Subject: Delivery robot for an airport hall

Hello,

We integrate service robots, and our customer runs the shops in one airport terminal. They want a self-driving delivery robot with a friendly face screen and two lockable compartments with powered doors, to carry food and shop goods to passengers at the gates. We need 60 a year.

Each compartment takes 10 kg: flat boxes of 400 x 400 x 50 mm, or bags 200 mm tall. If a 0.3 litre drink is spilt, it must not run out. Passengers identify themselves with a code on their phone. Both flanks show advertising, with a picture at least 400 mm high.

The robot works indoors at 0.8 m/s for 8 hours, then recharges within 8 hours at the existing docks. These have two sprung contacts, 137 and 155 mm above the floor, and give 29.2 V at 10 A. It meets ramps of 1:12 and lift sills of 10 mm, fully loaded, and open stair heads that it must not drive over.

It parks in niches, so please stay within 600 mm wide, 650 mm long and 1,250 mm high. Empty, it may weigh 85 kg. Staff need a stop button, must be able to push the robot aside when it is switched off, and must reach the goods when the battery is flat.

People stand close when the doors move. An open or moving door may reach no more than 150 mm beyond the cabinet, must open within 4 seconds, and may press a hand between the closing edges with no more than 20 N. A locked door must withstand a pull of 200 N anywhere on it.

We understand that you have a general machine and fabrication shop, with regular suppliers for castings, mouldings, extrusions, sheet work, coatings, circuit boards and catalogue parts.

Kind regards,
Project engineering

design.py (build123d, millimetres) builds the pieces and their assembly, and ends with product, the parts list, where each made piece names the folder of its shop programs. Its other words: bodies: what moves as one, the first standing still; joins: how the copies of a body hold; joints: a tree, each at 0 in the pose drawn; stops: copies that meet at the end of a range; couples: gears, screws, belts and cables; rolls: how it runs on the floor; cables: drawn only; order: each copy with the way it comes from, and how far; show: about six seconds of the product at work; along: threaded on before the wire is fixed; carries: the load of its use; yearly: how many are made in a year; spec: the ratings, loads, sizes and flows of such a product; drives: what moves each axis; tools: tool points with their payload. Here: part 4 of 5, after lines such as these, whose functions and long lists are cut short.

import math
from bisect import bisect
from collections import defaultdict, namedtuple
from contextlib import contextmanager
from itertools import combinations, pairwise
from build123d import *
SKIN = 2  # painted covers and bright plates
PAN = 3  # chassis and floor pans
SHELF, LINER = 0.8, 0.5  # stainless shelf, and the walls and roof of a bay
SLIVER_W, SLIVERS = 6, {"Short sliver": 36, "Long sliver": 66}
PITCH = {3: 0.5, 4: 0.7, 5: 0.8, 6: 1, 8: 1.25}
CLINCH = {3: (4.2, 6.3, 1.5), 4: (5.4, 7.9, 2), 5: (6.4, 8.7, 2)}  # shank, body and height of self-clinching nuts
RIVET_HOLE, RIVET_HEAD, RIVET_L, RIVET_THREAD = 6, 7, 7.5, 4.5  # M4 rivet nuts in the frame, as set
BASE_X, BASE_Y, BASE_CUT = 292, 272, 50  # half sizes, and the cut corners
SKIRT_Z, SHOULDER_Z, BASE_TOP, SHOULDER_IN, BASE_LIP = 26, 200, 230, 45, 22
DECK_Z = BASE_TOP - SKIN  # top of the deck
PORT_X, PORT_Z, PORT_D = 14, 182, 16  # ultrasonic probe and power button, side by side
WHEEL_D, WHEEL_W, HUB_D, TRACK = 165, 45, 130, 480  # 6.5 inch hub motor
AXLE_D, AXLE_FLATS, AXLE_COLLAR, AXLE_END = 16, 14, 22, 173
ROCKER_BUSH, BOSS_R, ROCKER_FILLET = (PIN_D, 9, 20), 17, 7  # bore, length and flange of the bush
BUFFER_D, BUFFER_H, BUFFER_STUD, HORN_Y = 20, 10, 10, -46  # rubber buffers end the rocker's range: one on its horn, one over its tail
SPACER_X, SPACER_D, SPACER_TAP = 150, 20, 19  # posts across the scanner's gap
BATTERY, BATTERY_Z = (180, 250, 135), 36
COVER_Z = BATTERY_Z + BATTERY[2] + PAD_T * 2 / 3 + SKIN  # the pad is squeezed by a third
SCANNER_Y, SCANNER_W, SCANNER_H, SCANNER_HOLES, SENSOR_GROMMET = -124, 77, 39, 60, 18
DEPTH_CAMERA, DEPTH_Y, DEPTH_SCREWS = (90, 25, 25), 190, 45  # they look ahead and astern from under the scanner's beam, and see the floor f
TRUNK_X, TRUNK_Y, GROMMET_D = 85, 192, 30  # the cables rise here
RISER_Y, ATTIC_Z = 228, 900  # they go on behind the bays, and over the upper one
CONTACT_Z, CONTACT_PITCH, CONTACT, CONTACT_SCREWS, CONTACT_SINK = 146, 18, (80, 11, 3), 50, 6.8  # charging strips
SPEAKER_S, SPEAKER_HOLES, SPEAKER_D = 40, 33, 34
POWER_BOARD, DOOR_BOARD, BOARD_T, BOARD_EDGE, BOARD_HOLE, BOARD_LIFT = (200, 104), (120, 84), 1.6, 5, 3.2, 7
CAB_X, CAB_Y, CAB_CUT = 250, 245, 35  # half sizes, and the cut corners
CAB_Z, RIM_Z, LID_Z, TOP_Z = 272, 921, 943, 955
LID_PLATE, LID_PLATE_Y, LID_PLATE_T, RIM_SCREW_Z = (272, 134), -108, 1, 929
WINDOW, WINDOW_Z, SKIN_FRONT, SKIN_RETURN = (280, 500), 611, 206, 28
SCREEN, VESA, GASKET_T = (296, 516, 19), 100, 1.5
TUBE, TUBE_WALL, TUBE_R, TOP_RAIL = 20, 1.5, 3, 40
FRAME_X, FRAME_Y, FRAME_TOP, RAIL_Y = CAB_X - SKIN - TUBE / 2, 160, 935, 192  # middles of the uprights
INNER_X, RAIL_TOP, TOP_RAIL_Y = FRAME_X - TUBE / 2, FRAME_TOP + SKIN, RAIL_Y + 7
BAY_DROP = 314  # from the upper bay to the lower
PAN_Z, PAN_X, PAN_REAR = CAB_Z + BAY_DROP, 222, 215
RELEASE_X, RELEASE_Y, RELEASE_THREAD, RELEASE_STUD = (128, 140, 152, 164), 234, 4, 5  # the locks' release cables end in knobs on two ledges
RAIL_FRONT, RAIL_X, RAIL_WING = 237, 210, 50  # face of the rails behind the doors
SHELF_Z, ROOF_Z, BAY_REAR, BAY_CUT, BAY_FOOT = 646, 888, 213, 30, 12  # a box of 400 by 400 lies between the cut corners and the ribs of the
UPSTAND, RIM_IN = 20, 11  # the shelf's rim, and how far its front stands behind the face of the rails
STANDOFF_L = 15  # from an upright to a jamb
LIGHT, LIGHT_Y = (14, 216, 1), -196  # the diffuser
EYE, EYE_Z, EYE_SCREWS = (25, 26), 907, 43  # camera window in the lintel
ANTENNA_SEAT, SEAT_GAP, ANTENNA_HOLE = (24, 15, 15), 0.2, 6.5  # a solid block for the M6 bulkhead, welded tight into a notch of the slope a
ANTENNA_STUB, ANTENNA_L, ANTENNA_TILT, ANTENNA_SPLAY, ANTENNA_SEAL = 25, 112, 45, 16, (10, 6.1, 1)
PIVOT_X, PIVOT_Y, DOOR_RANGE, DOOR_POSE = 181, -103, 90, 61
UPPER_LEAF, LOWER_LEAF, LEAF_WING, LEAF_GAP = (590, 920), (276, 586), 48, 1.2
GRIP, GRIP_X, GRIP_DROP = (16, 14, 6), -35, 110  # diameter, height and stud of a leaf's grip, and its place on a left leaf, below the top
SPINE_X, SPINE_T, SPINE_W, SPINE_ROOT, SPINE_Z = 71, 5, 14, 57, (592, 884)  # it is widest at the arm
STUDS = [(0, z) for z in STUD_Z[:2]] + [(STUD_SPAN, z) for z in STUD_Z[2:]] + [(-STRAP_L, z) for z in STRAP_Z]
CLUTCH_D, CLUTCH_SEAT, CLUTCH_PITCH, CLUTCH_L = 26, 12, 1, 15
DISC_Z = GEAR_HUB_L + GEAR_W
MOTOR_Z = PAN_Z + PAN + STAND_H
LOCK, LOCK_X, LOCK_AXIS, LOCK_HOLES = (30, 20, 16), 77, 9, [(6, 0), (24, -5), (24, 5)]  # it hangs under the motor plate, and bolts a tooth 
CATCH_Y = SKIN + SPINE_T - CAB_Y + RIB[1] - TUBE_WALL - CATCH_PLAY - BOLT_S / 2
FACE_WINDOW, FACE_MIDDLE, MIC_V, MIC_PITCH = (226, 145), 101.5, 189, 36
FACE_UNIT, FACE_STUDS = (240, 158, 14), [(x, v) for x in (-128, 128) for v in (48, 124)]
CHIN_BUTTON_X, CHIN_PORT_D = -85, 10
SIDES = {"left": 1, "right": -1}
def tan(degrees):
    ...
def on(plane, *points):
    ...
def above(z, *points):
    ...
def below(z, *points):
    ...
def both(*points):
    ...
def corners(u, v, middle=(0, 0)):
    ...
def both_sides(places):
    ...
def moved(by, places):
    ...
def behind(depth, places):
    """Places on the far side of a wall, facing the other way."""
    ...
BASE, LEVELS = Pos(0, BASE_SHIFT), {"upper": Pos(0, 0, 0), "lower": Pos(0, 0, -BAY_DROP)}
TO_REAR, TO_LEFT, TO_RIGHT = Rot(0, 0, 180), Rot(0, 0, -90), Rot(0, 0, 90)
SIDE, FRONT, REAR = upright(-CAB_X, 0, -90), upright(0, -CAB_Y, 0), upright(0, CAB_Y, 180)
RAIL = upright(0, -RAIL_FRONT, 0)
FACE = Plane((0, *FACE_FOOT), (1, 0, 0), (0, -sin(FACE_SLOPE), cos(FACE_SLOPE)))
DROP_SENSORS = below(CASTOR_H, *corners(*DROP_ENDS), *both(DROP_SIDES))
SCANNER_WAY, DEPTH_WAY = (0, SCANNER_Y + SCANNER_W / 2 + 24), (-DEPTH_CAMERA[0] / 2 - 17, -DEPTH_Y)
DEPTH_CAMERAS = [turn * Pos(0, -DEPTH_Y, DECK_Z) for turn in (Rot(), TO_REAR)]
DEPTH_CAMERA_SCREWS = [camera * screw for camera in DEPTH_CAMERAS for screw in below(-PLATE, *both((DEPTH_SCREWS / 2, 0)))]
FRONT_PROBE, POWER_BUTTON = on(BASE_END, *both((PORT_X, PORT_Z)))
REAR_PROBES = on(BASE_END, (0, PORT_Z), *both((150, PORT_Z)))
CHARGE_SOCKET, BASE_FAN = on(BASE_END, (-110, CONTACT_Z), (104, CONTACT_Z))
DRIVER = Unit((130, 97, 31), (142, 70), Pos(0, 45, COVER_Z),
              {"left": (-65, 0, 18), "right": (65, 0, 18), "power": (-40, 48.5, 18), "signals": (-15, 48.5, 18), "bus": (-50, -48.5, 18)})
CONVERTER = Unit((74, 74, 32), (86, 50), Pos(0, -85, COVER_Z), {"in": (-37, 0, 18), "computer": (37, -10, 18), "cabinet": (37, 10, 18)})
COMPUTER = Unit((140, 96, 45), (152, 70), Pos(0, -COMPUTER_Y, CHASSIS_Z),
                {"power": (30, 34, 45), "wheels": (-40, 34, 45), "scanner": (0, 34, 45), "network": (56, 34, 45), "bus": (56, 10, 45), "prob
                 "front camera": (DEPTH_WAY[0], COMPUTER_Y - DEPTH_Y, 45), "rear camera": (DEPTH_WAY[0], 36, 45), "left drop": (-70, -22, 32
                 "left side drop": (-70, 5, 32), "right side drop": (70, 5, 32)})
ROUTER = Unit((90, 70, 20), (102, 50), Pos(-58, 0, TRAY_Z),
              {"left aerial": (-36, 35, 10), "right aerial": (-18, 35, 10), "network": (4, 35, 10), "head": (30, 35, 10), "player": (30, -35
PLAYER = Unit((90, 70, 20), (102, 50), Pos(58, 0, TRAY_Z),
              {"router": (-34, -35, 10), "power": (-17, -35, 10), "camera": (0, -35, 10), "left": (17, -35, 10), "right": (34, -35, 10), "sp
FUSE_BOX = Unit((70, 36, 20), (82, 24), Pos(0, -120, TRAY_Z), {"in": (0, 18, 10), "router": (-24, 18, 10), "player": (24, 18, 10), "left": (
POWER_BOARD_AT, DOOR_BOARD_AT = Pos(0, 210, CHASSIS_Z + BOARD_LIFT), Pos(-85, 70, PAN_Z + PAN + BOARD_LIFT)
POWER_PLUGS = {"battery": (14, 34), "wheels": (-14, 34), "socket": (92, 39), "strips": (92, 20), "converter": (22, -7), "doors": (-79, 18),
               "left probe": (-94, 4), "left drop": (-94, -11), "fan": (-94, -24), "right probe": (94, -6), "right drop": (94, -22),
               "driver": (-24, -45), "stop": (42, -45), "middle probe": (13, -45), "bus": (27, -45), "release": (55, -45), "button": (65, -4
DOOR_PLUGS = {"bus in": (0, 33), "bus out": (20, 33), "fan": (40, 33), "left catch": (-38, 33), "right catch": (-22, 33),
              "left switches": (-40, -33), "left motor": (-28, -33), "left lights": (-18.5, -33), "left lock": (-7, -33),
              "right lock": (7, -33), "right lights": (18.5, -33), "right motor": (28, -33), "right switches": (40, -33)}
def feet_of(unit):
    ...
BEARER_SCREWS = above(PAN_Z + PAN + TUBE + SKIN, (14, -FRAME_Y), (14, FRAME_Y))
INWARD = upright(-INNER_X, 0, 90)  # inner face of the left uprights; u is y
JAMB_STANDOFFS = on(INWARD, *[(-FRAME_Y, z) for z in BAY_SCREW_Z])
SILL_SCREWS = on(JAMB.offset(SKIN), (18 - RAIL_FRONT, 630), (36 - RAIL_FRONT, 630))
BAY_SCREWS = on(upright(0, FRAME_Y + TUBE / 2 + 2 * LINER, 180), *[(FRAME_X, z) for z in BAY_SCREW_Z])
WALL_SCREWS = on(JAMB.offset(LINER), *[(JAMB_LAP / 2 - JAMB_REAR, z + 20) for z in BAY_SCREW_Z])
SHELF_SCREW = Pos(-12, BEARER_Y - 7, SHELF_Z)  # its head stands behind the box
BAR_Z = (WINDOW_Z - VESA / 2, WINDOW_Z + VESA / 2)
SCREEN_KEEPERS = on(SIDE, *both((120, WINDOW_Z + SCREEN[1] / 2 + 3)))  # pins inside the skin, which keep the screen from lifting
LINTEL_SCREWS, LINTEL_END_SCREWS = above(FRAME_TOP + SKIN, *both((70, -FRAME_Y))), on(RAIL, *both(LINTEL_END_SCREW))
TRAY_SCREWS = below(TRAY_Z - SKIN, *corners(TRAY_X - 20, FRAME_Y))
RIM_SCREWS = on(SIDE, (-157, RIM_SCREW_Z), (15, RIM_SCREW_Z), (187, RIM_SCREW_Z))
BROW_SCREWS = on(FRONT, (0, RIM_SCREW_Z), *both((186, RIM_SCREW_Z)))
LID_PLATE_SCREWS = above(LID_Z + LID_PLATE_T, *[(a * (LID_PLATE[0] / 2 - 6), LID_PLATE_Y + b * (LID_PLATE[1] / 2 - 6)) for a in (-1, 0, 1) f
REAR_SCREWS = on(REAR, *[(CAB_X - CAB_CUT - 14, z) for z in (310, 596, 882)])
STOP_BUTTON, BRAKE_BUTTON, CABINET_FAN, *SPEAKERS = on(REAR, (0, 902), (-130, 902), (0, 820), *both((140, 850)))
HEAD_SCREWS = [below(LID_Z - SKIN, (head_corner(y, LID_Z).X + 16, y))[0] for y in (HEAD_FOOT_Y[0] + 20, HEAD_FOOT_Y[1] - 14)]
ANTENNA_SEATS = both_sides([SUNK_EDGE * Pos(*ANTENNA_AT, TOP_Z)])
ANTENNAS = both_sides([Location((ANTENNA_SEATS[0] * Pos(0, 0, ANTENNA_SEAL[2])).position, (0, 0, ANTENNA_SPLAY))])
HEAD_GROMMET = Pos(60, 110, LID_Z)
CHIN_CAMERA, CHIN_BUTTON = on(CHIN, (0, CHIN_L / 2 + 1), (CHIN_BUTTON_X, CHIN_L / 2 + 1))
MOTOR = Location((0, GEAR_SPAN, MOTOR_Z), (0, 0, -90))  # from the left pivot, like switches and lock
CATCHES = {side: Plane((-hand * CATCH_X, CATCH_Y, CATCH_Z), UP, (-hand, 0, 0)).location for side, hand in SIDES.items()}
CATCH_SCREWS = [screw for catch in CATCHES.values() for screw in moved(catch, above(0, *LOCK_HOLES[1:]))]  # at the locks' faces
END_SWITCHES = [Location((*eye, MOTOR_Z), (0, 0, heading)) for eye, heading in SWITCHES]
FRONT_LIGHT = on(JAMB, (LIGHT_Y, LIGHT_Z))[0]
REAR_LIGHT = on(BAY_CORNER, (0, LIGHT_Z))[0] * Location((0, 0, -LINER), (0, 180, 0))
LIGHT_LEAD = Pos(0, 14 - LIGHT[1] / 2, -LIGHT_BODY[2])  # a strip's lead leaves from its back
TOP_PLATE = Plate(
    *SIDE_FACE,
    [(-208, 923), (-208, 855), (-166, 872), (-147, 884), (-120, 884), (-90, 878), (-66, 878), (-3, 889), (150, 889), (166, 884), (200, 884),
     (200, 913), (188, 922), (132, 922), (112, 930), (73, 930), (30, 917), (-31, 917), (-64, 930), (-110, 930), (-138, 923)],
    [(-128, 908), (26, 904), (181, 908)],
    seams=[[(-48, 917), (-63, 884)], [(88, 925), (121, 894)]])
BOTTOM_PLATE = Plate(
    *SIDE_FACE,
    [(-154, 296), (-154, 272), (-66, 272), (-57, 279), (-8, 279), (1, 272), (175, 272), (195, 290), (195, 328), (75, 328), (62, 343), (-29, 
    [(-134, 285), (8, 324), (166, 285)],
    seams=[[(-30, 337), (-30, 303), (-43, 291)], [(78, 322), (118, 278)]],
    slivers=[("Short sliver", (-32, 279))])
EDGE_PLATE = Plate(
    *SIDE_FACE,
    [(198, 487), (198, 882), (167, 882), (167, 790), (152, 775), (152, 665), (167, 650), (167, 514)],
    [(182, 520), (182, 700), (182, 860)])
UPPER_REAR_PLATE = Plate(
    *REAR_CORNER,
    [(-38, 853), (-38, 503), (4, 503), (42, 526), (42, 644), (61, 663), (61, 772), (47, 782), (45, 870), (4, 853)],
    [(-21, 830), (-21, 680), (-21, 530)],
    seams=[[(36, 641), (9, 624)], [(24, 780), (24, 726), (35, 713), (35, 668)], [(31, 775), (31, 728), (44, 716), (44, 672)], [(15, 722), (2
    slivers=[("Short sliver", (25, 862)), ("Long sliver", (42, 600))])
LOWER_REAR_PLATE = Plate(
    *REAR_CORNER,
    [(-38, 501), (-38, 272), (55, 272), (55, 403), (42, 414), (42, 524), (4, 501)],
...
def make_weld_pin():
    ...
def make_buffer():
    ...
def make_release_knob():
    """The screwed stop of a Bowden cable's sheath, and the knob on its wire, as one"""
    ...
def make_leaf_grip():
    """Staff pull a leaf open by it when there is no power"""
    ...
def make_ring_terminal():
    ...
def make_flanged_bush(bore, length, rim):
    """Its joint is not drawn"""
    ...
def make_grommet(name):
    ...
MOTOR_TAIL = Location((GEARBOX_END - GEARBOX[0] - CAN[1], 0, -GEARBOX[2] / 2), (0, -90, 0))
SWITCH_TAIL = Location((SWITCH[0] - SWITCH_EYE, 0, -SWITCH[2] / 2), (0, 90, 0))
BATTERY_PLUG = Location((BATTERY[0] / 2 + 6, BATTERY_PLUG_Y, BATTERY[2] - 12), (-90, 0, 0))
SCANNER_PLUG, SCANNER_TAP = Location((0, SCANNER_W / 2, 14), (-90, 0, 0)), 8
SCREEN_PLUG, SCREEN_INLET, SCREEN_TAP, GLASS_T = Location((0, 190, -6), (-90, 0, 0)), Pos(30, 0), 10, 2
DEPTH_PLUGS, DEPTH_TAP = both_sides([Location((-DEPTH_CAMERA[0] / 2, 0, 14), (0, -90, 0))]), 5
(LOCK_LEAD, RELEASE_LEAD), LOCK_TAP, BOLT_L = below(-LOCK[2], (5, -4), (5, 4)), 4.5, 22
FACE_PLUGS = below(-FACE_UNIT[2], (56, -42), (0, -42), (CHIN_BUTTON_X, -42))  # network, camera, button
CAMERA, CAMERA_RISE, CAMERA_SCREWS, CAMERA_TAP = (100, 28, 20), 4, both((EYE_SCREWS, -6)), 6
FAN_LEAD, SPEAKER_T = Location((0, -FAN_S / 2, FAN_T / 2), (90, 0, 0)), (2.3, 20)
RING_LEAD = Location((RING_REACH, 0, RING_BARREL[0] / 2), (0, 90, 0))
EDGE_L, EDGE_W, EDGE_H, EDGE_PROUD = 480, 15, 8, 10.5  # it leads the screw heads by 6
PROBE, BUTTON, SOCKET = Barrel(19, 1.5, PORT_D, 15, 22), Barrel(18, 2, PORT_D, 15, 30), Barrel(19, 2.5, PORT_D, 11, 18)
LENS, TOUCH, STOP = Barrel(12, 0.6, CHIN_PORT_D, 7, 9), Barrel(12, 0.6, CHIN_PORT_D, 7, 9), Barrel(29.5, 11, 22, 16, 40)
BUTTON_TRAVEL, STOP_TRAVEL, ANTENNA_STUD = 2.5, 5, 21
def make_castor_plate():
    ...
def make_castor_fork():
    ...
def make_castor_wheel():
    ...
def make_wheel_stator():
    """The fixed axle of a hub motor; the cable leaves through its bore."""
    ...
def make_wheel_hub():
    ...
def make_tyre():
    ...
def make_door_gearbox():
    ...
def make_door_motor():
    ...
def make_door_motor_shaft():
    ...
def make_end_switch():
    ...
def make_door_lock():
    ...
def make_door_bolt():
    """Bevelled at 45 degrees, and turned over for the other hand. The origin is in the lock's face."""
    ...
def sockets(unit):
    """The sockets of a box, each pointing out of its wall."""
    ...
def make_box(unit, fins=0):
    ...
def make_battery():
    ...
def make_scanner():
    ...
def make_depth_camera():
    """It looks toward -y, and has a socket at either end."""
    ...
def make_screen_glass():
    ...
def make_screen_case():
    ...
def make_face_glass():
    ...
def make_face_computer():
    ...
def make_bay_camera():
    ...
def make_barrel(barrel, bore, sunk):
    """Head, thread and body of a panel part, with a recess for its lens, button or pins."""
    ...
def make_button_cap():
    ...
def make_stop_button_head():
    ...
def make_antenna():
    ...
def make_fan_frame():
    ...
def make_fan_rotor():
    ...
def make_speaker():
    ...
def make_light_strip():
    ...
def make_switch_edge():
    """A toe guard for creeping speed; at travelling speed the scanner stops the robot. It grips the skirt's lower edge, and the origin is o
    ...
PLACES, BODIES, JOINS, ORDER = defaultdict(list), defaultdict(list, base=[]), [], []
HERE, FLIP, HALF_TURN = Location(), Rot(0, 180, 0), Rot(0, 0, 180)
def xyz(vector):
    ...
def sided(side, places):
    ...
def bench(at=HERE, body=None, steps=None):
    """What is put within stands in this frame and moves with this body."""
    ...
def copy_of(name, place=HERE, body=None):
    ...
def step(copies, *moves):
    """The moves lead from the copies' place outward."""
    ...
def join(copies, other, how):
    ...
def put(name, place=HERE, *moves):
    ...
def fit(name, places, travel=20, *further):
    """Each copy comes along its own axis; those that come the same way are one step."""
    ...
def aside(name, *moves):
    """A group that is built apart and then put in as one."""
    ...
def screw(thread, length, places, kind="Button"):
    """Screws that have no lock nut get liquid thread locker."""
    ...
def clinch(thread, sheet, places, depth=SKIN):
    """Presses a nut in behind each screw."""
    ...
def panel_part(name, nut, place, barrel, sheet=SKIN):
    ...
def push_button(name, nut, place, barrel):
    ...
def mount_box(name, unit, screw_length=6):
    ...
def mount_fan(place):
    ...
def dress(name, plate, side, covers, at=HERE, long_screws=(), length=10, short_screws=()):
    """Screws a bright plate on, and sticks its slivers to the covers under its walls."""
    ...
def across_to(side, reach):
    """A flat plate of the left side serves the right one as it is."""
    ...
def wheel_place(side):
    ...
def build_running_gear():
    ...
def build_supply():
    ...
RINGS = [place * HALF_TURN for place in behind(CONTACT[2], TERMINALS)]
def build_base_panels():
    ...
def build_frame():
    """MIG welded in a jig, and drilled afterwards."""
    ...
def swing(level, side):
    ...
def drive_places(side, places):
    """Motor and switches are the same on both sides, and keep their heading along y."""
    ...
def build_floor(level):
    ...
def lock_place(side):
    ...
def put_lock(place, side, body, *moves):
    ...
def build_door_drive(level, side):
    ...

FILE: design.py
def hang_leaf(level, side):
    plate = UPPER_DOOR_PLATE if level == "upper" else LOWER_LEFT_PLATE if side == "left" else LOWER_RIGHT_PLATE
    studs = sided(side, moved(LEVELS[level], behind(SKIN, on(FRONT, *[(u - SPINE_X, z) for u, z in STUDS]))))
    with bench(swing(level, side), f"{level} {side} door"):
        with aside(f"{level} {side} leaf", (0, -60, 0)):
            leaf_copy = put(f"{level.title()} {side} leaf")
            join(fit("Weld stud", studs), leaf_copy, "weld")  # by capacitor discharge, before the paint
            clinch(4, leaf_copy, sided(side, screws_of(plate)), 2 * SKIN)
            grip = sided(side, grip_of(UPPER_LEAF if level == "upper" else LOWER_LEAF))
            clinch(4, leaf_copy, grip)
            dress(f"{level.title()} {side} door plate", plate, side, [leaf_copy])
            fit("Leaf grip", grip)
        nuts = [stud * Pos(0, 0, SPINE_T) for stud in studs]
        if level == "upper":
            fit("Flange nut M4", nuts[:2], 7, (SIDES[side] * 120, 0, 0))
            fit("Flange nut M4", nuts[2:4], 20, (SIDES[side] * 120, 0, 0))
            fit("Flange nut M4", nuts[4:], 20, (-SIDES[side] * 10, 0, 0), (0, 0, 330))
        else:  # from the rear, before the bay is in; the lowest through the notch in the pan
            fit("Flange nut M4", nuts[:1], 7, (0, 0, -30), (0, -80, 0))
            fit("Flange nut M4", nuts[1:], 20, (SIDES[side] * 30, 0, 0), (0, 480, 0))


def build_doorway(level):
    fit("Jamb standoff", both_sides(JAMB_STANDOFFS), MALE_L + 2)
    for side in SIDES:
        build_door_drive(level, side)
    with aside(f"{level} bearer", (0, 460, 0)):
        clinch(4, put("Shelf bearer"), [SHELF_SCREW], SHELF + SKIN)
    screw(4, 10, BEARER_SCREWS)
    for side in SIDES:
        with aside(f"{level} {side} jamb", *([(0, 0, 3), (SIDES[side] * 36, 0, 0)] if level == "upper" else []), (0, -120, 0)):
            jamb = put(f"{side.title()} jamb")
            clinch(4, jamb, sided(side, SILL_SCREWS), 2 * SKIN)
            clinch(4, jamb, sided(side, WALL_SCREWS), LINER + SKIN)
        screw(4, 8, sided(side, moved(Pos(STANDOFF_L + SKIN, 0), JAMB_STANDOFFS)))
    put("Sill", HERE, (0, 0, 3), (0, 26, 0), (0, 0, 100), (0, 480, 0))
    fit("Button screw M4x8", both_sides(SILL_SCREWS), 14, (0, 30, 0), (0, 0, 80), (0, 450, 0))
    for side in SIDES:
        join(fit("Light strip", sided(side, [FRONT_LIGHT])), f"{side.title()} jamb-{len(PLACES['Sill'])}", "glue")


def build_bay(level):
    with aside(f"{level} bay", (0, 500, 0)):  # spot welded through the flanges
        roof = put("Bay roof", Pos(0, 0, ROOF_Z))
        join([put(f"{side.title()} bay wall", HERE, (0, 0, -30)) for side in SIDES], roof, "weld")
    put("Shelf", Pos(0, 0, SHELF_Z - SHELF), (0, 500, 0))
    fit("Sealing washer", [SHELF_SCREW], 20, (0, 400, 0))
    fit("Button screw M4x8", [SHELF_SCREW * Pos(0, 0, SEAL[2])], UPSTAND + 10, (0, 400, 0))  # over the shelf's rim
    fit("Button screw M4x6", both_sides(WALL_SCREWS), 10, (0, 400, 0))
    with aside(f"{level} bay back", (0, 100, 0)):
        back = put("Bay back")
        join(fit("Light strip", both_sides([REAR_LIGHT])), back, "glue")
    screw(4, 10, both_sides(BAY_SCREWS))


def screen_place(side):
    return sided(side, on(SIDE.offset(INNER_X - CAB_X), (0, WINDOW_Z)))[0]


def display(case, pane, place, *moves):
    """It comes with its cover glass bonded on."""
    copies = [copy_of(case, place), copy_of(pane, place)]
    step(copies, *moves)
    join(copies[1:], copies[0], "glue")


def mount_screen(side):
    """It hangs by four shoulder screws; the skin's gasket then presses it on the bars."""
    places = sided(side, on(INWARD, *[(0, z) for z in BAR_Z]))
    fit("Screen bar", places, 4)
    screw(4, 12, [s for bar in places for s in moved(bar, above(PAN, *both((FRAME_Y, 0))))])
    with aside(f"{side} screen", (0, 0, 18), (-SIDES[side] * 50, 0, 0)):
        display("Side screen", "Screen glass", screen_place(side))
        fit("Shoulder screw", [s for bar in places for s in moved(bar, above(0, *both((VESA / 2, 0))))], 12)


BAY_CAMERA = on(RAIL.offset(-SKIN), (0, EYE_Z))[0]
FACE_COMPUTER = on(FACE.offset(-SKIN - 1), (0, FACE_MIDDLE))[0]


def build_top_tray():
    with aside("top tray", (0, 0, -60), (0, 450, 0)):
        clinch(4, put("Top tray"), feet_of(ROUTER) + feet_of(PLAYER) + feet_of(FUSE_BOX), 2 * SKIN)
        for name, unit in (("Router", ROUTER), ("Player", PLAYER), ("Fuse box", FUSE_BOX)):
            mount_box(name, unit)
    screw(4, 10, TRAY_SCREWS)


def mount_lower_catches():
    """Each goes in through the slot of the upper door's arm, and down through the roof."""
    with bench(LEVELS["lower"]):
        for side, catch in CATCHES.items():
            put_lock(catch, side, f"lower {side} door catch", (0, 0, 20), (0, -100, 0))
        fit("Button screw M3x6", sunk(-PAN, CATCH_SCREWS), 10, (0, 0, 14.5), (0, -80, 0))


def build_lintel():
    with aside("lintel", (0, 0, 60)):
        lintel = put("Lintel")
        join(fit("Brow standoff", [s * Pos(0, 0, RAIL_FRONT - CAB_Y - SKIN) for s in BROW_SCREWS], -10), lintel, "press")
        clinch(3, lintel, LINTEL_END_SCREWS)
        screw(3, 6, LINTEL_END_SCREWS)
        for side, catch in CATCHES.items():
            put_lock(catch, side, f"upper {side} door catch", (0, 0, -40))
        screw(3, 6, sunk(-SKIN, CATCH_SCREWS))
        fit("Bay camera", [BAY_CAMERA], -10)
        screw(3, 6, moved(BAY_CAMERA, above(SKIN, *CAMERA_SCREWS)))
    screw(4, 10, LINTEL_SCREWS)


def build_head():
    shell = put("Head shell")
    studs = behind(SKIN, on(FACE, *FACE_STUDS))
    join(fit("Weld stud", studs), shell, "weld")
    clinch(4, shell, HEAD_PLATE_SCREWS, 2 * SKIN)
    clinch(5, shell, both_sides(HEAD_SCREWS), 2 * SKIN)
    join([put("Head back", HERE, (0, 60, 0))], shell, "weld")  # TIG, ground flush
    panel_part("Chin camera", "Chin nut", CHIN_CAMERA, LENS)
    panel_part("Touch button", "Chin nut", CHIN_BUTTON, TOUCH)
    inward = [FACE.z_dir * -14, (0, 0, -170)]
    join([put("Face gasket", FACE_COMPUTER * Pos(0, 0, 1 - GASKET_T), *inward)], shell, "glue")
    display("Face computer", "Face glass", FACE_COMPUTER, *inward)
    fit("Flange nut M4", [stud * Pos(0, 0, 3) for stud in studs], 10)
    for name, plate in (("Head left plate", HEAD_LEFT_PLATE), ("Head top plate", HEAD_TOP_PLATE), ("Head corner plate", HEAD_CORNER_PLATE)):
        dress(name, plate, "left", [shell])
    dress("Head cheek plate", HEAD_CHEEK_PLATE, "right", [shell])

def build_lid():
    with aside("lid", (0, 0, 60)):
        lid = put("Lid")
        shoulders = [put(f"{side.title()} shoulder", HERE, (0, 0, 40)) for side in SIDES]
        join(shoulders, lid, "weld")  # TIG, all along, and ground flush
        for seat, shoulder in zip(fit("Antenna seat", ANTENNA_SEATS), shoulders):  # welded all round
            JOINS.extend([seat, sheet, "weld"] for sheet in (lid, shoulder))
        clinch(3, lid, LID_PLATE_SCREWS, LID_PLATE_T + SKIN)
        fit("Lid grommet", [HEAD_GROMMET], 10)
        put("Lid plate", Pos(0, LID_PLATE_Y, LID_Z), (0, 0, 20))
        screw(3, 6, LID_PLATE_SCREWS)
        with aside("head", (0, 0, 40)):
            build_head()
        screw(5, 8, both_sides(HEAD_SCREWS))
        fit("Antenna seal", ANTENNA_SEATS)
        fit("Antenna", ANTENNAS, ANTENNA_STUD + 5)
        fit("Aerial nut", behind(ANTENNA_SEAT[2], ANTENNA_SEATS), 10)
    screw(4, 10, both_sides(RIM_SCREWS))
    screw(4, 8, BROW_SCREWS)


def build_covers():
    for side, hand in SIDES.items():
        with aside(f"{side} skin", (-hand * 20, 0, 0), (0, 110, 0), (-hand * 40, 0, 0)):  # from behind the open door's straps
            skin = put(f"{side.title()} skin")
            join(fit("Weld pin", sided(side, behind(SKIN, SCREEN_KEEPERS))), skin, "weld")
            clinch(4, skin, sided(side, apart(screws_of(*SIDE_PLATES), FRAME_SCREWS) + REAR_SCREWS), 2 * SKIN)
            join(fit("Screen gasket", [screen_place(side) * Pos(0, 0, TUBE - GASKET_T)], -20), skin, "glue")
        dress("Bottom plate", BOTTOM_PLATE, side, [skin], across_to(side, CAB_X), FRAME_SCREWS, 12)
    build_lid()
    for side in SIDES:
        skin = f"{side.title()} skin-1"
        dress("Top plate", TOP_PLATE, side, [skin], across_to(side, CAB_X), FRAME_SCREWS, 12)
        dress("Edge plate", EDGE_PLATE, side, [skin], across_to(side, CAB_X))
        dress(f"Upper {side} rear plate", UPPER_REAR_PLATE, side, [skin])
        dress(f"Lower {side} rear plate", LOWER_REAR_PLATE, side, [skin])
    with aside("rear panel", (0, 60, 0)):
        put("Rear panel")
        push_button("Stop button", "Stop button nut", STOP_BUTTON, STOP)
        push_button("Brake button", "Panel nut", BRAKE_BUTTON, BUTTON)
        mount_fan(CABINET_FAN)
        fit("Speaker", behind(SKIN, SPEAKERS))
        bolts = [s for speaker in SPEAKERS for s in moved(speaker, above(0, *corners(SPEAKER_HOLES / 2, SPEAKER_HOLES / 2)))]
        screw(3, 8, bolts)
        fit("Nut M3", behind(SKIN + SPEAKER_T[0], bolts), 20)
    screw(4, 8, both_sides(REAR_SCREWS))


def build_robot():
    with bench(BASE):
        build_running_gear()
        build_supply()
        build_base_panels()
    with aside("frame", (0, 0, 40)):
        build_frame()
        for level in LEVELS:
            with bench(LEVELS[level]):
                build_floor(level)
    fit("Cap screw M8x20", above(FRAME_FOOT + TUBE_WALL, *corners(SPACER_X, FRAME_Y)), 60)
    for side in SIDES:
        mount_screen(side)
    for level in reversed(LEVELS):
        with bench(LEVELS[level]):
            build_doorway(level)
    for side in SIDES:
        hang_leaf("lower", side)
    build_top_tray()
    with bench(LEVELS["lower"]):
        build_bay("lower")
    mount_lower_catches()
    build_bay("upper")
    build_lintel()
    build_covers()
    for side in SIDES:
        hang_leaf("upper", side)


build_robot()


# ---------------------------------------------------------------- cables
# They are tied to the sheet beside each plug and every 150, and window edges have edge trim; neither is drawn
# Those to lid, rear panel and fuse hatch have an untied loop, so that the cover can be held off and unplugged.


def lead(place, length):
    """From a socket straight out."""
    return [place.position, (place * Pos(0, 0, length)).position]


def into(place, length):
    return lead(place, length)[::-1]


def cable(d, *points, at=HERE, moving=(), finish="black rubber"):
    """Straight runs between the points, with round bends; the first points may move with other bodies."""
    points = [(at * Pos(point)).position for point in points]
    ways = [(b - a).normalized() for a, b in pairwise(points)]
    wanted = [0, *[3.6 * d * tan(a.get_angle(b) / 2) for a, b in pairwise(ways)], 0]
    room = [min(1, (b - a).length / (s + t + 1)) for (a, b), (s, t) in zip(pairwise(points), pairwise(wanted))]
    through = [(0, points[0], ways[0])]
    for k in range(1, len(points) - 1):
        setback = wanted[k] * min(room[k - 1], room[k])
        through += [(k, points[k] - ways[k - 1] * setback, ways[k - 1]), (k, points[k] + ways[k] * setback, ways[k])]
    through.append((len(points), points[-1], ways[-1]))
    return {"d": d, "finish": finish, "through": [[moving[k] if k < len(moving) else "base", xyz(point), xyz(way)] for k, point, way in through]}


def socket(unit, name):
    return unit.at * sockets(unit)[name]


def power_plug(name, z, shift=0):
    """From a plug of the power board up to a height."""
    place = POWER_BOARD_AT * Pos(*POWER_PLUGS[name], BOARD_T) * Pos(shift, 0)
    return lead(place, z - place.position.Z)


def door_plug(name, z, shift=0):
    """From a height down to a plug of the upper door board."""
    place = DOOR_BOARD_AT * Pos(*DOOR_PLUGS[name], BOARD_T) * Pos(shift, 0)
    return into(place, z - place.position.Z)


def tail(place, barrel):
    return behind(barrel.depth, [place])[0]


def base_cables():
    lane, edge = 203, EDGE_L / 2 - 44
    probes = dict(zip(("middle", "right", "left"), moved(TO_REAR, REAR_PROBES)))
    drops = dict(zip(("front left", "rear left", "front right", "rear right", "left side", "right side"), (tail(sensor, PROBE) for sensor in DROP_SENSORS)))
    runs = [
        (7, *power_plug("battery", BATTERY_Z + BATTERY_PLUG.position.Z), *into(Pos(0, 0, BATTERY_Z) * BATTERY_PLUG, 100)),
        (6, *power_plug("wheels", COVER_Z + 18), *into(socket(DRIVER, "power"), 70)),
        (4, *power_plug("driver", COVER_Z + 18), *into(socket(DRIVER, "signals"), 30)),
        (4, *power_plug("converter", lane), (-55, 160, lane), (-78, 100, lane), (-78, -20, lane), *into(socket(CONVERTER, "in"), 41)),
        (4, *lead(socket(CONVERTER, "computer"), 35), (72, -150, 194), *into(socket(COMPUTER, "power"), 46)),
        (3, *lead(socket(COMPUTER, "wheels"), 66), (-50, -34, 214), *into(socket(DRIVER, "bus"), 16)),
        (3, *lead(socket(COMPUTER, "scanner"), 67), (*SCANNER_WAY, 215), *into(Pos(0, SCANNER_Y, DECK_Z) * SCANNER_PLUG, SCANNER_WAY[1] - SCANNER_Y - SCANNER_W / 2)),
        (3, *lead(socket(COMPUTER, "bus"), 62), (96, -150, 209), (96, 110, 209), *power_plug("bus", 209)[::-1]),
        (3, *lead(DEPTH_CAMERAS[0] * DEPTH_PLUGS[0], 17), socket(COMPUTER, "front camera").position),
        (3, *lead(DEPTH_CAMERAS[1] * DEPTH_PLUGS[1], 35), (-80, DEPTH_Y, 213), (-70, 150, 213), (-90, 110, 213), (-90, -140, 213), *into(socket(COMPUTER, "rear camera"), 65)),
        (3, *lead(tail(FRONT_PROBE, PROBE), 24), *into(socket(COMPUTER, "probe"), PORT_Z - 148)),
        (2.5, *lead(tail(POWER_BUTTON, BUTTON), 14), (86, -205, 214), (101, -140, 214), (101, 130, 214), *power_plug("button", 214)[::-1]),
        (2.5, (edge, 3.3 - BASE_Y, SKIRT_Z + 3), (edge, 3.3 - BASE_Y, 40), (edge, 5 - BASE_Y, 60), (edge, 5 - BASE_Y, 183), (99, -200, 183), (99, 130, 183), *power_plug("edge", 183)[::-1]),
        (5, *lead(tail(TO_REAR * CHARGE_SOCKET, SOCKET), 34), (110, 188, 200), (92, 222, 204), *power_plug("socket", 196)[::-1]),
        (2, *lead(TO_REAR * behind(SKIN, [BASE_FAN])[0] * Rot(0, 0, -90) * FAN_LEAD, 12), (-62, 228, CONTACT_Z), *power_plug("fan", CONTACT_Z)[::-1]),
        (3, *lead(tail(probes["middle"], PROBE), 28), *power_plug("middle probe", PORT_Z)[::-1]),
        *[(3, *lead(tail(probes[side], PROBE), 28), *power_plug(f"{side} probe", PORT_Z)[::-1]) for side in SIDES],
        *[(3, *lead(drops[sensor], 13), *into(socket(COMPUTER, plug), 40)) for side in SIDES for sensor, plug in ((f"front {side}", f"{side} drop"), (f"{side} side", f"{side} side drop"))],
        *[(3, *lead(drops[f"rear {side}"], 13), (-hand * 130, 244, 135), (-hand * 116, 200, 135), *power_plug(f"{side} drop", 135)[::-1]) for side, hand in SIDES.items()],
        *[(3, *lead(TO_REAR * ring * RING_LEAD, 11), (16, 257, ring.position.Z), (36, 244, z), (36, 190, z), (62, 190, z), (62, 230, z), *power_plug("strips", z, shift)[::-1])
          for ring, z, shift in zip(RINGS, (147, 151), (-2.5, 2.5))]]
    cables = [cable(*run, at=BASE) for run in runs]
    for side, hand in SIDES.items():  # each hangs in an S, which gives the slack for the rocker
        x = -hand * (AXLE_END - 19)
        cables.append(cable(5, *lead(wheel_place(side) * Pos(0, 0, TRACK / 2 - AXLE_END - 8), 27), (x, 0, 140), (x, 45, 150), *into(socket(DRIVER, side), abs(x) - DRIVER.size[0] / 2),
                            at=BASE, moving=[f"{side} rocker"] * 2))
    return cables


def trunk_cables():
    def in_base(*points):
        return [(BASE * Pos(point)).position for point in points]

    def riser(x, top=ATTIC_Z):
        return [(x, TRUNK_Y, 203), (x, TRUNK_Y, 306), (x, RISER_Y, 306), (x, RISER_Y, top)]

    def lower(points):
        return [point - Vector(0, 0, BAY_DROP) for point in points]

    return [
        cable(4.5, *in_base(*lead(socket(CONVERTER, "cabinet"), 42), (79, -20, 204)), *riser(79), (79, 125, ATTIC_Z), (0, 30, ATTIC_Z), (0, -50, ATTIC_Z), *into(socket(FUSE_BOX, "in"), 18)),
        cable(4.5, *in_base(*lead(socket(COMPUTER, "network"), 55), (88, -120, 203)), *riser(88, 906), (70, 185, 906), (-54, 125, 906), *into(socket(ROUTER, "network"), 30)),
        cable(3, *in_base(*power_plug("stop", 190)), (93, TRUNK_Y, 190), *riser(93, 893)[1:], (80, 180, 893), (24, 165, 893), *into(tail(STOP_BUTTON, STOP), 20)),
        cable(2.5, *in_base(*power_plug("release", 178)), (86, TRUNK_Y + 6, 178), (86, TRUNK_Y + 6, 298), (99, RISER_Y, 298), (99, RISER_Y, 894), (104, 150, 894),
              *into(tail(BRAKE_BUTTON, BUTTON), 65)),
        cable(5, *in_base(*power_plug("doors", 190)), (-TRUNK_X, TRUNK_Y, 190), (-TRUNK_X, TRUNK_Y, 316), *lower(door_plug("bus in", 630))),
        cable(5, *lower(door_plug("bus out", 630))[::-1], (-65, RISER_Y, 316), (-65, RISER_Y, 630), *door_plug("bus in", 630)),
        cable(2, *lead(behind(SKIN, [CABINET_FAN])[0] * Rot(0, 0, 180) * FAN_LEAD, 110), (-22, RISER_Y, 680), (-22, RISER_Y, 760), (-45, RISER_Y, 760), (-45, RISER_Y, 630), *door_plug("fan", 630))]


def bay_cables(level):
    cables, way = [], BEARER_WAY[1]
    for side, hand in SIDES.items():
        def here(*points):
            return [Vector(hand * x, y, z) for x, y, z in points]

        def to_plug(name, lane, z, shift=0):
            """The right side's leads pass through the bearer."""
            return door_plug(f"{side} {name}", z, shift) if side == "left" else [(50, lane, z), (20, lane, way), (-30, lane, way), *door_plug(f"{side} {name}", way, shift)]

        shut, wide = (place * SWITCH_TAIL for place in drive_places(side, END_SWITCHES))
        front, rear = (behind(0, sided(side, [light * LIGHT_LEAD]))[0] for light in (FRONT_LIGHT, REAR_LIGHT))
        low, high, under, over = shut.position.Z, 636, PAN_Z + PAN + 8, ROOF_Z + 2.5
        riser, bay = (-98 if side == "left" else -92), -15 if side == "left" else -30

        def from_lock(way_out):
            """Down from the arm's lock and inward; the rear one of its two cables turns first."""
            start, turn = lead(lock_place(side) * way_out, MOTOR_Z - LOCK[2] - under)
            return [start, turn, *here(*[(-66 if turn.Y > PIVOT_Y else -58, y, under) for y in (turn.Y, -70)])]

        def from_catch(way_out, z):
            """Inward from the catch, and down on to the roof."""
            place = CATCHES[side] * way_out
            start, turn = lead(place, 10 if place.position.Y > CATCH_Y else 16)
            return [start, turn, Vector(turn.X, -185, z)]

        def to_ledge(k, x, z, dip):
            """A release cable's way to its knob on the ledge; one that comes from above dips under it first."""
            drop = LEVELS[level].position.Z
            turn = [(-x, RELEASE_Y, z), (-x, RELEASE_Y, dip - drop), (-RELEASE_X[k], RELEASE_Y, dip - drop)] if z + drop > dip else [(-RELEASE_X[k], RELEASE_Y, z)]
            return here(*turn, (-RELEASE_X[k], RELEASE_Y, PAN_Z + PAN - RELEASE_STUD - drop))

        top, foot, lane = (0, 1, 110) if level == "upper" else (3, 2, 184)
        runs = [(2.5, *lead(drive_places(side, [MOTOR])[0] * MOTOR_TAIL, 18), *here((-150, 14, 616)), *to_plug("motor", 4, 616)),
                (2, *lead(shut, 14), *here((-103, -30, low)), *to_plug("switches", 12, low, 2.5 * hand)),
                (2.5, *from_lock(LOCK_LEAD), *here((-62, -36, 615)), *to_plug("lock", -20, 615)),
                (2.5, *from_catch(LOCK_LEAD, over + 3), (riser, 180, over + 3), (riser, RISER_Y, over + 3), (riser, RISER_Y, 630), *door_plug(f"{side} catch", 630)),
                (2.5, *from_lock(RELEASE_LEAD), *here((-30, -20, 612), (bay, 20, 612), (bay, RELEASE_Y, 612)), *to_ledge(foot, 104, 612, 548)),  # the releases' Bowden cables
                (2.5, *from_catch(RELEASE_LEAD, over), *here((-lane, 150, over)), *to_ledge(top, lane, over, 556)),
                (2, *lead(wide, 10), *here((-220, -82, low), (-220, 26, low)), *to_plug("switches", 20, low, -2.5 * hand)),
                (2.5, *lead(front, 10), *here((-228, LIGHT_Y, high), (-219, -176, high), (-219, 20, high)), *to_plug("lights", -12, high, -1.3)),
                (2.5, *lead(rear, 12), (rear * Pos(0, 0, 12)).position - Vector(0, 0, rear.position.Z - high), *here((-160, 60, high)), *to_plug("lights", -4, high, 1.3))]
        cables += [cable(*run, at=LEVELS[level]) for run in runs]
    return cables


def top_cables():
    head, face = HEAD_GROMMET.position, moved(FACE_COMPUTER, FACE_PLUGS)
    cables = [
        cable(4, *lead(socket(ROUTER, "head"), 100), (4, 135, 925), (4, 72, 928.5), (head.X - 4, 72, 928.5), (head.X - 4, head.Y, 928.5), *into(face[0], 17)),
        cable(4, *lead(socket(ROUTER, "player"), 16), *into(socket(PLAYER, "router"), 16)),
        *[cable(3, *lead(socket(FUSE_BOX, name), 20), *into(socket(unit, "power"), 22)) for name, unit in (("router", ROUTER), ("player", PLAYER))],
        cable(3, *lead(BAY_CAMERA * below(-CAMERA[2], (0, 0))[0], 20), (20, -180, 906), (58, -150, 906), (58, -100, 906), *into(socket(PLAYER, "camera"), 30)),
        *[cable(2, *lead(tail(place, barrel), 4), (place.position.X, 112, 949), *into(plug, 24)) for place, barrel, plug in zip((CHIN_CAMERA, CHIN_BUTTON), (LENS, TOUCH), face[1:])]]
    for (side, hand), antenna, speaker in zip(SIDES.items(), ANTENNAS, behind(SKIN + SPEAKER_T[1] - 8, reversed(SPEAKERS))):
        plug, video, aerial = screen_place(side) * SCREEN_PLUG, socket(PLAYER, side), socket(ROUTER, f"{side} aerial")
        level, inlet = ATTIC_Z + 5 - 5.5 * hand, plug * SCREEN_INLET
        cables += [
            cable(4.5, *lead(video, 25), (video.position.X, -98, ATTIC_Z), (-hand * 150, -98, ATTIC_Z), *into(plug, ATTIC_Z - plug.position.Z)),
            cable(3, *lead(socket(FUSE_BOX, side), 35), (-hand * 100, -120, 893), (-hand * 160, -120, 893), *into(inlet, 893 - inlet.position.Z)),
            cable(2, *lead(behind(ANTENNA_STUD, [antenna])[0], 21), (-hand * 177, 10, 914), (-hand * 155, 10, 914), (-hand * 155, 90, 914), (-hand * 134, 90, 934), (aerial.position.X - hand * 12, 72, 934), *into(aerial, 18)),
            cable(2, *[speaker.position + Vector(hand * x, 0, z) for x, z in ((0, -15), (0, -100), (28, -100), (28, level - speaker.position.Z))], (32 - hand * 3, 130, level),
                  *into(socket(PLAYER, "speakers") * Pos(-hand * 3, 0), 25))]
    return cables


def copies(name, piece):
    return [place * piece for place in PLACES[name]]


if __name__ == "__main__":
    assembly = Compound(children=[
        *copies("Chassis", make_chassis()),  # Chassis
        *copies("Castor plate", make_castor_plate()),  # Castor plate
        *copies("Castor fork", make_castor_fork()),  # Castor fork
        *copies("Castor wheel", make_castor_wheel()),  # Castor wheel
        *copies("Pillar", make_pillar()),  # Pillar
        *copies("Rocker fork", make_rocker_fork()),  # Rocker fork
        *copies("Rocker", make_rocker()),  # Rocker
        *copies("Rocker pin", make_rocker_pin()),  # Rocker pin
        *copies("Castor pad", make_castor_pad()),  # Castor pad
        *copies("Stop post", make_stop_post()),  # Stop post
        *copies("Wheel stator", make_wheel_stator()),  # Wheel stator
        *copies("Wheel hub", make_wheel_hub()),  # Wheel hub
        *copies("Tyre", make_tyre()),  # Tyre
        *copies("Axle cap", make_axle_cap()),  # Axle cap
        *copies("Battery cover", make_battery_cover()),  # Battery cover
        *copies("Battery pad", make_battery_pad()),  # Battery pad
        *copies("Battery tray", make_battery_tray()),  # Battery tray
        *copies("Battery", make_battery()),  # Battery
        *copies("Power board", make_power_board()),  # Power board
        *copies("Deck", make_deck()),  # Deck
        *copies("Spacer post", make_spacer_post()),  # Spacer post
        *copies("Scanner", make_scanner()),  # Scanner
        *copies("Depth camera", make_depth_camera()),  # Depth camera
        *copies("Base side", make_base_side()),  # Base side
        *copies("Base front", make_base_front()),  # Base front
        *copies("Power button cap", make_button_cap()),  # Power button cap
        *copies("Switch edge", make_switch_edge()),  # Switch edge
        *copies("Green strip", make_green_strip()),  # Green strip
        *copies("Base rear", make_base_rear()),  # Base rear
        *copies("Fuse hatch", make_fuse_hatch()),  # Fuse hatch
        *copies("Fan rotor", make_fan_rotor()),  # Fan rotor
        *copies("Contact block", make_contact_block()),  # Contact block
        *copies("Contact strip", make_contact_strip()),  # Contact strip
        *copies("Base side plate", make_base_side_plate()),  # Base side plate
        *copies("Long sliver", make_long_sliver()),  # Long sliver
        *copies("Front left corner", make_front_left_corner()),  # Front left corner
        *copies("Short sliver", make_short_sliver()),  # Short sliver
        *copies("Rear left corner", make_rear_left_corner()),  # Rear left corner
        *copies("Front right corner", make_front_right_corner()),  # Front right corner
        *copies("Rear right corner", make_rear_right_corner()),  # Rear right corner
        *copies("Bottom rail", make_bottom_rail()),  # Bottom rail
        *copies("Front upright", make_front_upright()),  # Front upright
        *copies("Rear upright", make_rear_upright()),  # Rear upright
        *copies("Left top rail", make_left_top_rail()),  # Left top rail
        *copies("Bottom cross tube", make_bottom_cross_tube()),  # Bottom cross tube
        *copies("Middle cross tube", make_middle_cross_tube()),  # Middle cross tube
        *copies("Top cross tube", make_top_cross_tube()),  # Top cross tube
        *copies("Right top rail", make_right_top_rail()),  # Right top rail
        *copies("Floor pan", make_floor_pan()),  # Floor pan
        *copies("Upper pan", make_upper_pan()),  # Upper pan
        *copies("Motor standoff", make_motor_standoff()),  # Motor standoff
        *copies("Locating post", make_locating_post()),  # Locating post
        *copies("Door board", make_door_board()),  # Door board
        *copies("Screen bar", make_screen_bar()),  # Screen bar
        *copies("Screen glass", make_screen_glass()),  # Screen glass
        *copies("Shoulder screw", make_shoulder_screw()),  # Shoulder screw
        *copies("Jamb standoff", make_jamb_standoff()),  # Jamb standoff
        *copies("Door arm", make_door_arm()),  # Door arm
        *copies("Door spine", make_door_spine()),  # Door spine
        *copies("Door rib", make_door_rib()),  # Door rib
        *copies("Door spindle", make_door_spindle()),  # Door spindle
        *copies("Motor plate", make_motor_plate()),  # Motor plate
        *copies("Door gearbox", make_door_gearbox()),  # Door gearbox
        *copies("Door motor", make_door_motor()),  # Door motor
        *copies("Door motor shaft", make_door_motor_shaft()),  # Door motor shaft
        *copies("End switch", make_end_switch()),  # End switch
        *copies("Door lock", make_door_lock()),  # Door lock
        *copies("Door bolt", make_door_bolt()),  # Door bolt
        *copies("Door pinion", make_door_pinion()),  # Door pinion
        *copies("Clutch hub", make_clutch_hub()),  # Clutch hub
        *copies("Door gear", make_door_gear()),  # Door gear
        *copies("Clutch spring", make_clutch_spring()),  # Clutch spring
        *copies("Shelf bearer", make_shelf_bearer()),  # Shelf bearer
        *copies("Left jamb", make_left_jamb()),  # Left jamb
        *copies("Right jamb", make_right_jamb()),  # Right jamb
        *copies("Sill", make_sill()),  # Sill
        *copies("Light strip", make_light_strip()),  # Light strip
        *copies("Lower left leaf", make_lower_left_leaf()),  # Lower left leaf
        *copies("Weld stud", make_weld_stud()),  # Weld stud
        *copies("Lower left door plate", make_lower_left_door_plate()),  # Lower left door plate
        *copies("Lower right leaf", make_lower_right_leaf()),  # Lower right leaf
        *copies("Lower right door plate", make_lower_right_door_plate()),  # Lower right door plate
        *copies("Top tray", make_top_tray()),  # Top tray
        *copies("Lintel", make_lintel()),  # Lintel
        *copies("Bay camera", make_bay_camera()),  # Bay camera
        *copies("Bay roof", make_bay_roof()),  # Bay roof
        *copies("Left bay wall", make_left_bay_wall()),  # Left bay wall
        *copies("Right bay wall", make_right_bay_wall()),  # Right bay wall
        *copies("Shelf", make_shelf()),  # Shelf
        *copies("Bay back", make_bay_back()),  # Bay back
        *copies("Left skin", make_left_skin()),  # Left skin
        *copies("Weld pin", make_weld_pin()),  # Weld pin
        *copies("Screen gasket", make_screen_gasket()),  # Screen gasket
        *copies("Bottom plate", make_bottom_plate()),  # Bottom plate
        *copies("Right skin", make_right_skin()),  # Right skin
        *copies("Lid", make_lid()),  # Lid
        *copies("Left shoulder", make_left_shoulder()),  # Left shoulder
        *copies("Right shoulder", make_right_shoulder()),  # Right shoulder
        *copies("Antenna seat", make_antenna_seat()),  # Antenna seat
        *copies("Lid plate", make_lid_plate()),  # Lid plate
        *copies("Head shell", make_head_shell()),  # Head shell

        *copies("Head back", make_head_back()),  # Head back
        *copies("Face gasket", make_face_gasket()),  # Face gasket
        *copies("Face computer", make_face_computer()),  # Face computer
        *copies("Face glass", make_face_glass()),  # Face glass
        *copies("Head left plate", make_head_left_plate()),  # Head left plate
        *copies("Head top plate", make_head_top_plate()),  # Head top plate
        *copies("Head corner plate", make_head_corner_plate()),  # Head corner plate
        *copies("Head cheek plate", make_head_cheek_plate()),  # Head cheek plate
        *copies("Antenna", make_antenna()),  # Antenna
        *copies("Top plate", make_top_plate()),  # Top plate
        *copies("Edge plate", make_edge_plate()),  # Edge plate
        *copies("Upper left rear plate", make_upper_left_rear_plate()),  # Upper left rear plate
        *copies("Lower left rear plate", make_lower_left_rear_plate()),  # Lower left rear plate
        *copies("Upper right rear plate", make_upper_right_rear_plate()),  # Upper right rear plate
        *copies("Lower right rear plate", make_lower_right_rear_plate()),  # Lower right rear plate
        *copies("Rear panel", make_rear_panel()),  # Rear panel
        *copies("Speaker", make_speaker()),  # Speaker
        *copies("Upper left leaf", make_upper_left_leaf()),  # Upper left leaf
        *copies("Upper left door plate", make_upper_left_door_plate()),  # Upper left door plate
        *copies("Upper right leaf", make_upper_right_leaf()),  # Upper right leaf
        *copies("Upper right door plate", make_upper_right_door_plate()),  # Upper right door plate
        *copies("Board standoff", make_clinch_standoff(3, BOARD_LIFT + PAN)),  # Board standoff
        *copies("Rocker bush", make_flanged_bush(*ROCKER_BUSH)),  # Rocker bush
        *copies("Rubber buffer", make_buffer()),  # Rubber buffer
        *copies("Wheel driver", make_box(DRIVER)),  # Wheel driver
        *copies("Converter", make_box(CONVERTER, fins=7)),  # Converter
        *copies("Computer", make_box(COMPUTER, fins=13)),  # Computer
        *copies("Sensor grommet", make_grommet("Sensor grommet")),  # Sensor grommet
        *copies("Deck grommet", make_grommet("Deck grommet")),  # Deck grommet
        *copies("Ultrasonic probe", make_barrel(PROBE, 13, 0.5)),  # Ultrasonic probe
        *copies("Drop sensor", make_barrel(PROBE, 12, 1)),  # Drop sensor
        *copies("Power button", make_barrel(BUTTON, 12.2, 2.5 + BUTTON_TRAVEL)),  # Power button
        *copies("Charging socket", make_barrel(SOCKET, 12, 9)),  # Charging socket
        *copies("Fan", make_fan_frame()),  # Fan
        *copies("Nut M3", make_nut(3, 5.5, 2.4)),  # Nut M3
        *copies("Door bush", make_flanged_bush(*DOOR_BUSH)),  # Door bush
        *copies("Pan grommet", make_grommet("Pan grommet")),  # Pan grommet
        *copies("Side screen", make_screen_case()),  # Side screen
        *copies("Router", make_box(ROUTER)),  # Router
        *copies("Player", make_box(PLAYER)),  # Player
        *copies("Fuse box", make_box(FUSE_BOX)),  # Fuse box
        *copies("Brow standoff", make_clinch_standoff(4, CAB_Y - RAIL_FRONT)),  # Brow standoff
        *copies("Lid grommet", make_grommet("Lid grommet")),  # Lid grommet
        *copies("Chin camera", make_barrel(LENS, 7, 1.5)),  # Chin camera
        *copies("Touch button", make_barrel(TOUCH, 9, 0.4)),  # Touch button
        *copies("Stop button", make_barrel(STOP, 18.3, 2 + STOP_TRAVEL)),  # Stop button
        *copies("Stop button cap", make_stop_button_head()),  # Stop button cap
        *copies("Brake button", make_barrel(BUTTON, 12.2, 2.5 + BUTTON_TRAVEL)),  # Brake button
        *copies("Brake button cap", make_button_cap()),  # Brake button cap
        *copies("Aerial nut", make_panel_nut("Aerial nut")),  # Aerial nut
        *copies("Button screw M3x10", make_button_screw(3, 10)),  # Button screw M3x10
        *copies("Button screw M3x6", make_button_screw(3, 6)),  # Button screw M3x6
        *copies("Button screw M3x8", make_button_screw(3, 8)),  # Button screw M3x8
        *copies("Button screw M4x10", make_button_screw(4, 10)),  # Button screw M4x10
        *copies("Button screw M4x12", make_button_screw(4, 12)),  # Button screw M4x12
        *copies("Button screw M4x25", make_button_screw(4, 25)),  # Button screw M4x25
        *copies("Button screw M4x6", make_button_screw(4, 6)),  # Button screw M4x6
        *copies("Button screw M4x8", make_button_screw(4, 8)),  # Button screw M4x8
        *copies("Button screw M5x8", make_button_screw(5, 8)),  # Button screw M5x8
        *copies("Button screw M6x16", make_button_screw(6, 16)),  # Button screw M6x16
        *copies("Button screw M8x16", make_button_screw(8, 16)),  # Button screw M8x16
        *copies("Button screw M8x20", make_button_screw(8, 20)),  # Button screw M8x20
        *copies("Button screw M8x25", make_button_screw(8, 25)),  # Button screw M8x25
        *copies("Cap screw M6x16", make_cap_screw(6, 16)),  # Cap screw M6x16
        *copies("Cap screw M6x25", make_cap_screw(6, 25)),  # Cap screw M6x25
        *copies("Cap screw M8x20", make_cap_screw(8, 20)),  # Cap screw M8x20
        *copies("Chin nut", make_panel_nut("Chin nut")),  # Chin nut
        *copies("Clinch nut M3", make_clinch_nut(3)),  # Clinch nut M3
        *copies("Clinch nut M4", make_clinch_nut(4)),  # Clinch nut M4
        *copies("Clinch nut M5", make_clinch_nut(5)),  # Clinch nut M5
        *copies("Clutch nut", make_panel_nut("Clutch nut")),  # Clutch nut
        *copies("Countersunk screw M3x12", make_countersunk_screw()),  # Countersunk screw M3x12
        *copies("Flange nut M4", make_nut(4, 7, 4.6, (5, 0), (5, 0.8), (3.4, 1.6))),  # Flange nut M4
        *copies("Lock nut M8", make_nut(8, 13, 6.8, (6.1, 6.8), (5.2, 9.2))),  # Lock nut M8
        *copies("Panel nut", make_panel_nut("Panel nut")),  # Panel nut
        *copies("Rivet nut", make_rivet_nut()),  # Rivet nut
        *copies("Flat rivet nut", make_flat_rivet_nut()),  # Flat rivet nut
        *copies("Washer M3", make_washer(*WASHER)),  # Washer M3
        *copies("Spring washer M3", make_washer(*SPRING_WASHER)),  # Spring washer M3
        *copies("Ring terminal", make_ring_terminal()),  # Ring terminal
        *copies("Release knob", make_release_knob()),  # Release knob
        *copies("Leaf grip", make_leaf_grip()),  # Leaf grip
        *copies("Antenna seal", make_washer(*ANTENNA_SEAL)),  # Antenna seal
        *copies("Sealing washer", make_washer(*SEAL)),  # Sealing washer
        *copies("Set screw M4x6", make_set_screw()),  # Set screw M4x6
        *copies("Stop button nut", make_panel_nut("Stop button nut")),  # Stop button nut
    ])


def made(material, finish, *names):
    return {name: {"folder": name.lower().replace(" ", "_"), "material": material, "finish": finish} for name in names}


def bought(what, material, finish, grams, *threads):
    return {"bought": what, "material": material, "finish": finish, "grams": grams, **({"threads": list(threads)} if threads else {})}


def female(d, start, end, at=(0, 0), pitch=None):
    return {"male": False, "d": d, "pitch": pitch or PITCH[d], "from": [*at, start], "to": [*at, end]}


def male(d, start, end, pitch=None):
    return {**female(d, start, end, pitch=pitch), "male": True}


def barrel_thread(barrel):
    return male(barrel.thread, 0, -barrel.length, 0.75 if barrel.thread == CHIN_PORT_D else 1)


def both_hands(*names):
    return [name.format(side).capitalize() for name in names for side in SIDES]


SHEET, GREY, BLACK = "aluminium 5052-H32", "#3c3b3d paint", "black paint"
SCREW_STANDARDS = {"Button": "ISO7380", "Cap": "ISO4762", "Countersunk": "ISO10642", "Set": "ISO4026"}
COMPOSITE = "mild steel strip with sintered bronze and PTFE lining"
CASTOR = "swivel castor with plate, polyurethane wheel 75 x 25, 100 high, 75 kg"
HUB_MOTOR = "6.5 inch brushless hub servo motor 24 V 150 W, 5 N m, peak 12 N m, with encoder, spring-applied brake 12 N m and solid tyre"
WORM_MOTOR = "self-locking worm gear motor 24 V, 10 rpm, 1 N m, 0.65 A stalled, D shaft 6"
SOLENOID_LOCK = "solenoid bolt lock 24 V 5 W, spring-closed, bevelled bolt 8 x 8, stroke 7, holds 1000 N, with a switch that closes in the bolt's last 1 mm, and a Bowden cable for release by hand"
SIDE_SCREEN, FACE_SCREEN = "21.5 inch open-frame LCD monitor 12 V 16 W, dimmable over its video input, VESA 100", "10.1 inch touch panel computer with microphones, powered over Ethernet, 8 W"
AXIAL_FAN, LATCHING = "axial fan 60 x 60 x 15, 24 V 1.6 W, 28 m3/h", "latching stainless push button switch M16, 3 A"
MUSHROOM, MOMENTARY = "emergency stop button 22 mm, one-piece body, 40 mm head, twist release, 2 NC, 3 A", "momentary stainless push button switch M16, 1 NO, 3 A"

PIECES = {
    **made(SHEET, GREY, "Base front", "Base rear", "Base side", "Fuse hatch", "Deck", "Floor pan", "Upper pan", "Sill", "Lintel", "Rear panel", "Lid", "Head shell", "Head back",
           *both_hands("{} jamb", "{} skin", "{} shoulder", "upper {} leaf", "lower {} leaf")),
    **made(SHEET, "aluminium", "Castor pad", "Battery tray", "Battery cover", "Shelf bearer", "Motor plate", "Screen bar", "Top tray"),
    **made(SHEET, "brushed aluminium", "Base side plate", "Top plate", "Bottom plate", "Edge plate", "Head left plate", "Head cheek plate", "Head top plate", "Head corner plate",
           *both_hands("front {} corner", "rear {} corner", "upper {} rear plate", "lower {} rear plate", "upper {} door plate", "lower {} door plate")),
    **made("mild steel S235", BLACK, "Chassis", "Front upright", "Rear upright", "Bottom rail", *both_hands("{} top rail"), *CROSS_Z, "Door rib"),
    **made("structural steel S355", BLACK, "Door arm", "Door spine"),
    **made("mild steel S235", "zinc steel", "Axle cap"),
    **made("stainless steel 304", "stainless steel", "Shelf", "Bay back", "Bay roof", "Lid plate", *both_hands("{} bay wall")),
    **made("stainless steel 303", "stainless steel", "Door spindle", "Rocker pin"),
    "Clutch hub": {"folder": "clutch_hub", "material": "stainless steel 303", "finish": "stainless steel", "threads": [male(CLUTCH_SEAT, CLUTCH_L, DISC_Z, CLUTCH_PITCH)]},
    **made("aluminium 6061-T6", "aluminium", "Pillar", "Stop post", "Locating post", "Rocker", "Rocker fork"),
    **made("aluminium 6061-T6", GREY, "Antenna seat"),
    **made("aluminium 6061-T6", "black anodised aluminium", "Spacer post"),
    **made("brass C360", "brass", "Door gear", "Door pinion"),
    **made("copper", "nickel", "Contact strip"),
    **made("PA12", "black plastic", "Contact block"),
    **made("acrylic", "#1c8a3c plastic", "Green strip", *SLIVERS),
    **made("foam", "black foam", "Battery pad", "Screen gasket", "Face gasket"),
    **made("FR4", "green plastic", "Power board", "Door board"),
    **{name: {"bought": f"{SCREW_STANDARDS[name.split()[0]]} {name.split()[-1]}", "finish": "stainless steel"} for name in PLACES if " screw M" in name},
    **{f"Clinch nut M{thread}": {"bought": f"CLINCH M{thread}"} for thread in CLINCH},
    **{name: bought(f"panel nut M{d} x {pitch}, {flats} across flats", "nickel brass", "nickel", round((0.87 * flats**2 - 0.79 * d**2) * height * 0.0085, 1), female(d, 0, height, pitch=pitch))
       for name, (d, pitch, flats, height) in PANEL_NUTS.items()},
    **{name: {**bought(f"push-in rubber grommet, hole {hole}, bore {hole - 6}, sheet {panel}", "rubber", "black rubber", round(hole * 0.12, 1)), "flexible": True}
       for name, (hole, panel) in GROMMETS.items()},
    "Rocker bush": bought("flanged composite bush 12 x 14 x 9, flange 20", COMPOSITE, "tin-plated steel", 4),
    "Door bush": bought("flanged composite bush 8 x 10 x 5.5, flange 15", COMPOSITE, "tin-plated steel", 1.9),
    "Rubber buffer": bought("rubber buffer 20 x 10 with one steel stud M6 x 10, 70 Shore A", "rubber", "black rubber", 9, male(6, 0, -BUFFER_STUD)),
    "Washer M3": {"bought": "ISO7089 M3"},
    "Spring washer M3": bought("spring lock washer M3, DIN 127 B, 3.1 x 6.2 x 0.8", "stainless spring steel 301", "stainless steel", 0.1),
    "Ring terminal": bought("bare ring terminal 1.5 to 2.5 mm2, M3, DIN 46234", "copper", "tin", 0.7),
    "Release knob": bought("Bowden cable end: sheath stop M4 x 5 with pull knob", "acetal (POM)", "red plastic", 0.7, male(RELEASE_THREAD, 0, -RELEASE_STUD)),
    "Leaf grip": bought("stainless knob 16 x 14 with a stud M4 x 6", "stainless steel 304", "stainless steel", 16, male(4, 0, -GRIP[2])),
    "Antenna seal": bought("sealing washer M6, 6.1 x 10 x 1, nylon", "PA6", "black plastic", 0.1),
    "Sealing washer": bought("sealing washer M4, 4.1 x 9 x 1.2, nylon", "PA6", "white plastic", 0.1),
    "Nut M3": {"bought": "ISO4032 M3"},
    "Lock nut M8": {"bought": "ISO7040 M8"},
    "Board standoff": {"bought": "STANDOFF M3x10"},
    "Brow standoff": {"bought": "STANDOFF M4x8"},
    "Flange nut M4": bought("serrated flange nut M4, class 8, zinc plated", "steel, class 8", "zinc steel", 1.5, female(4, 0, 4.6)),
    "Rivet nut": bought("blind rivet nut M4, thin countersunk head, sheet 0.5-3, steel", "zinc steel", "zinc steel", 1.1, female(4, RIVET_THREAD - RIVET_L, -RIVET_L)),
    "Flat rivet nut": bought("blind rivet nut M4, flat head 9 x 1, sheet 0.5-3, steel", "zinc steel", "zinc steel", 1.3, female(4, RIVET_THREAD - RIVET_L, -RIVET_L)),
    "Shoulder screw": bought("shoulder screw 5 x 6, M4, 12.9", "alloy steel 12.9", "blackened steel", 3.4, male(4, -HANGER_NECK[1], -HANGER_THREAD)),
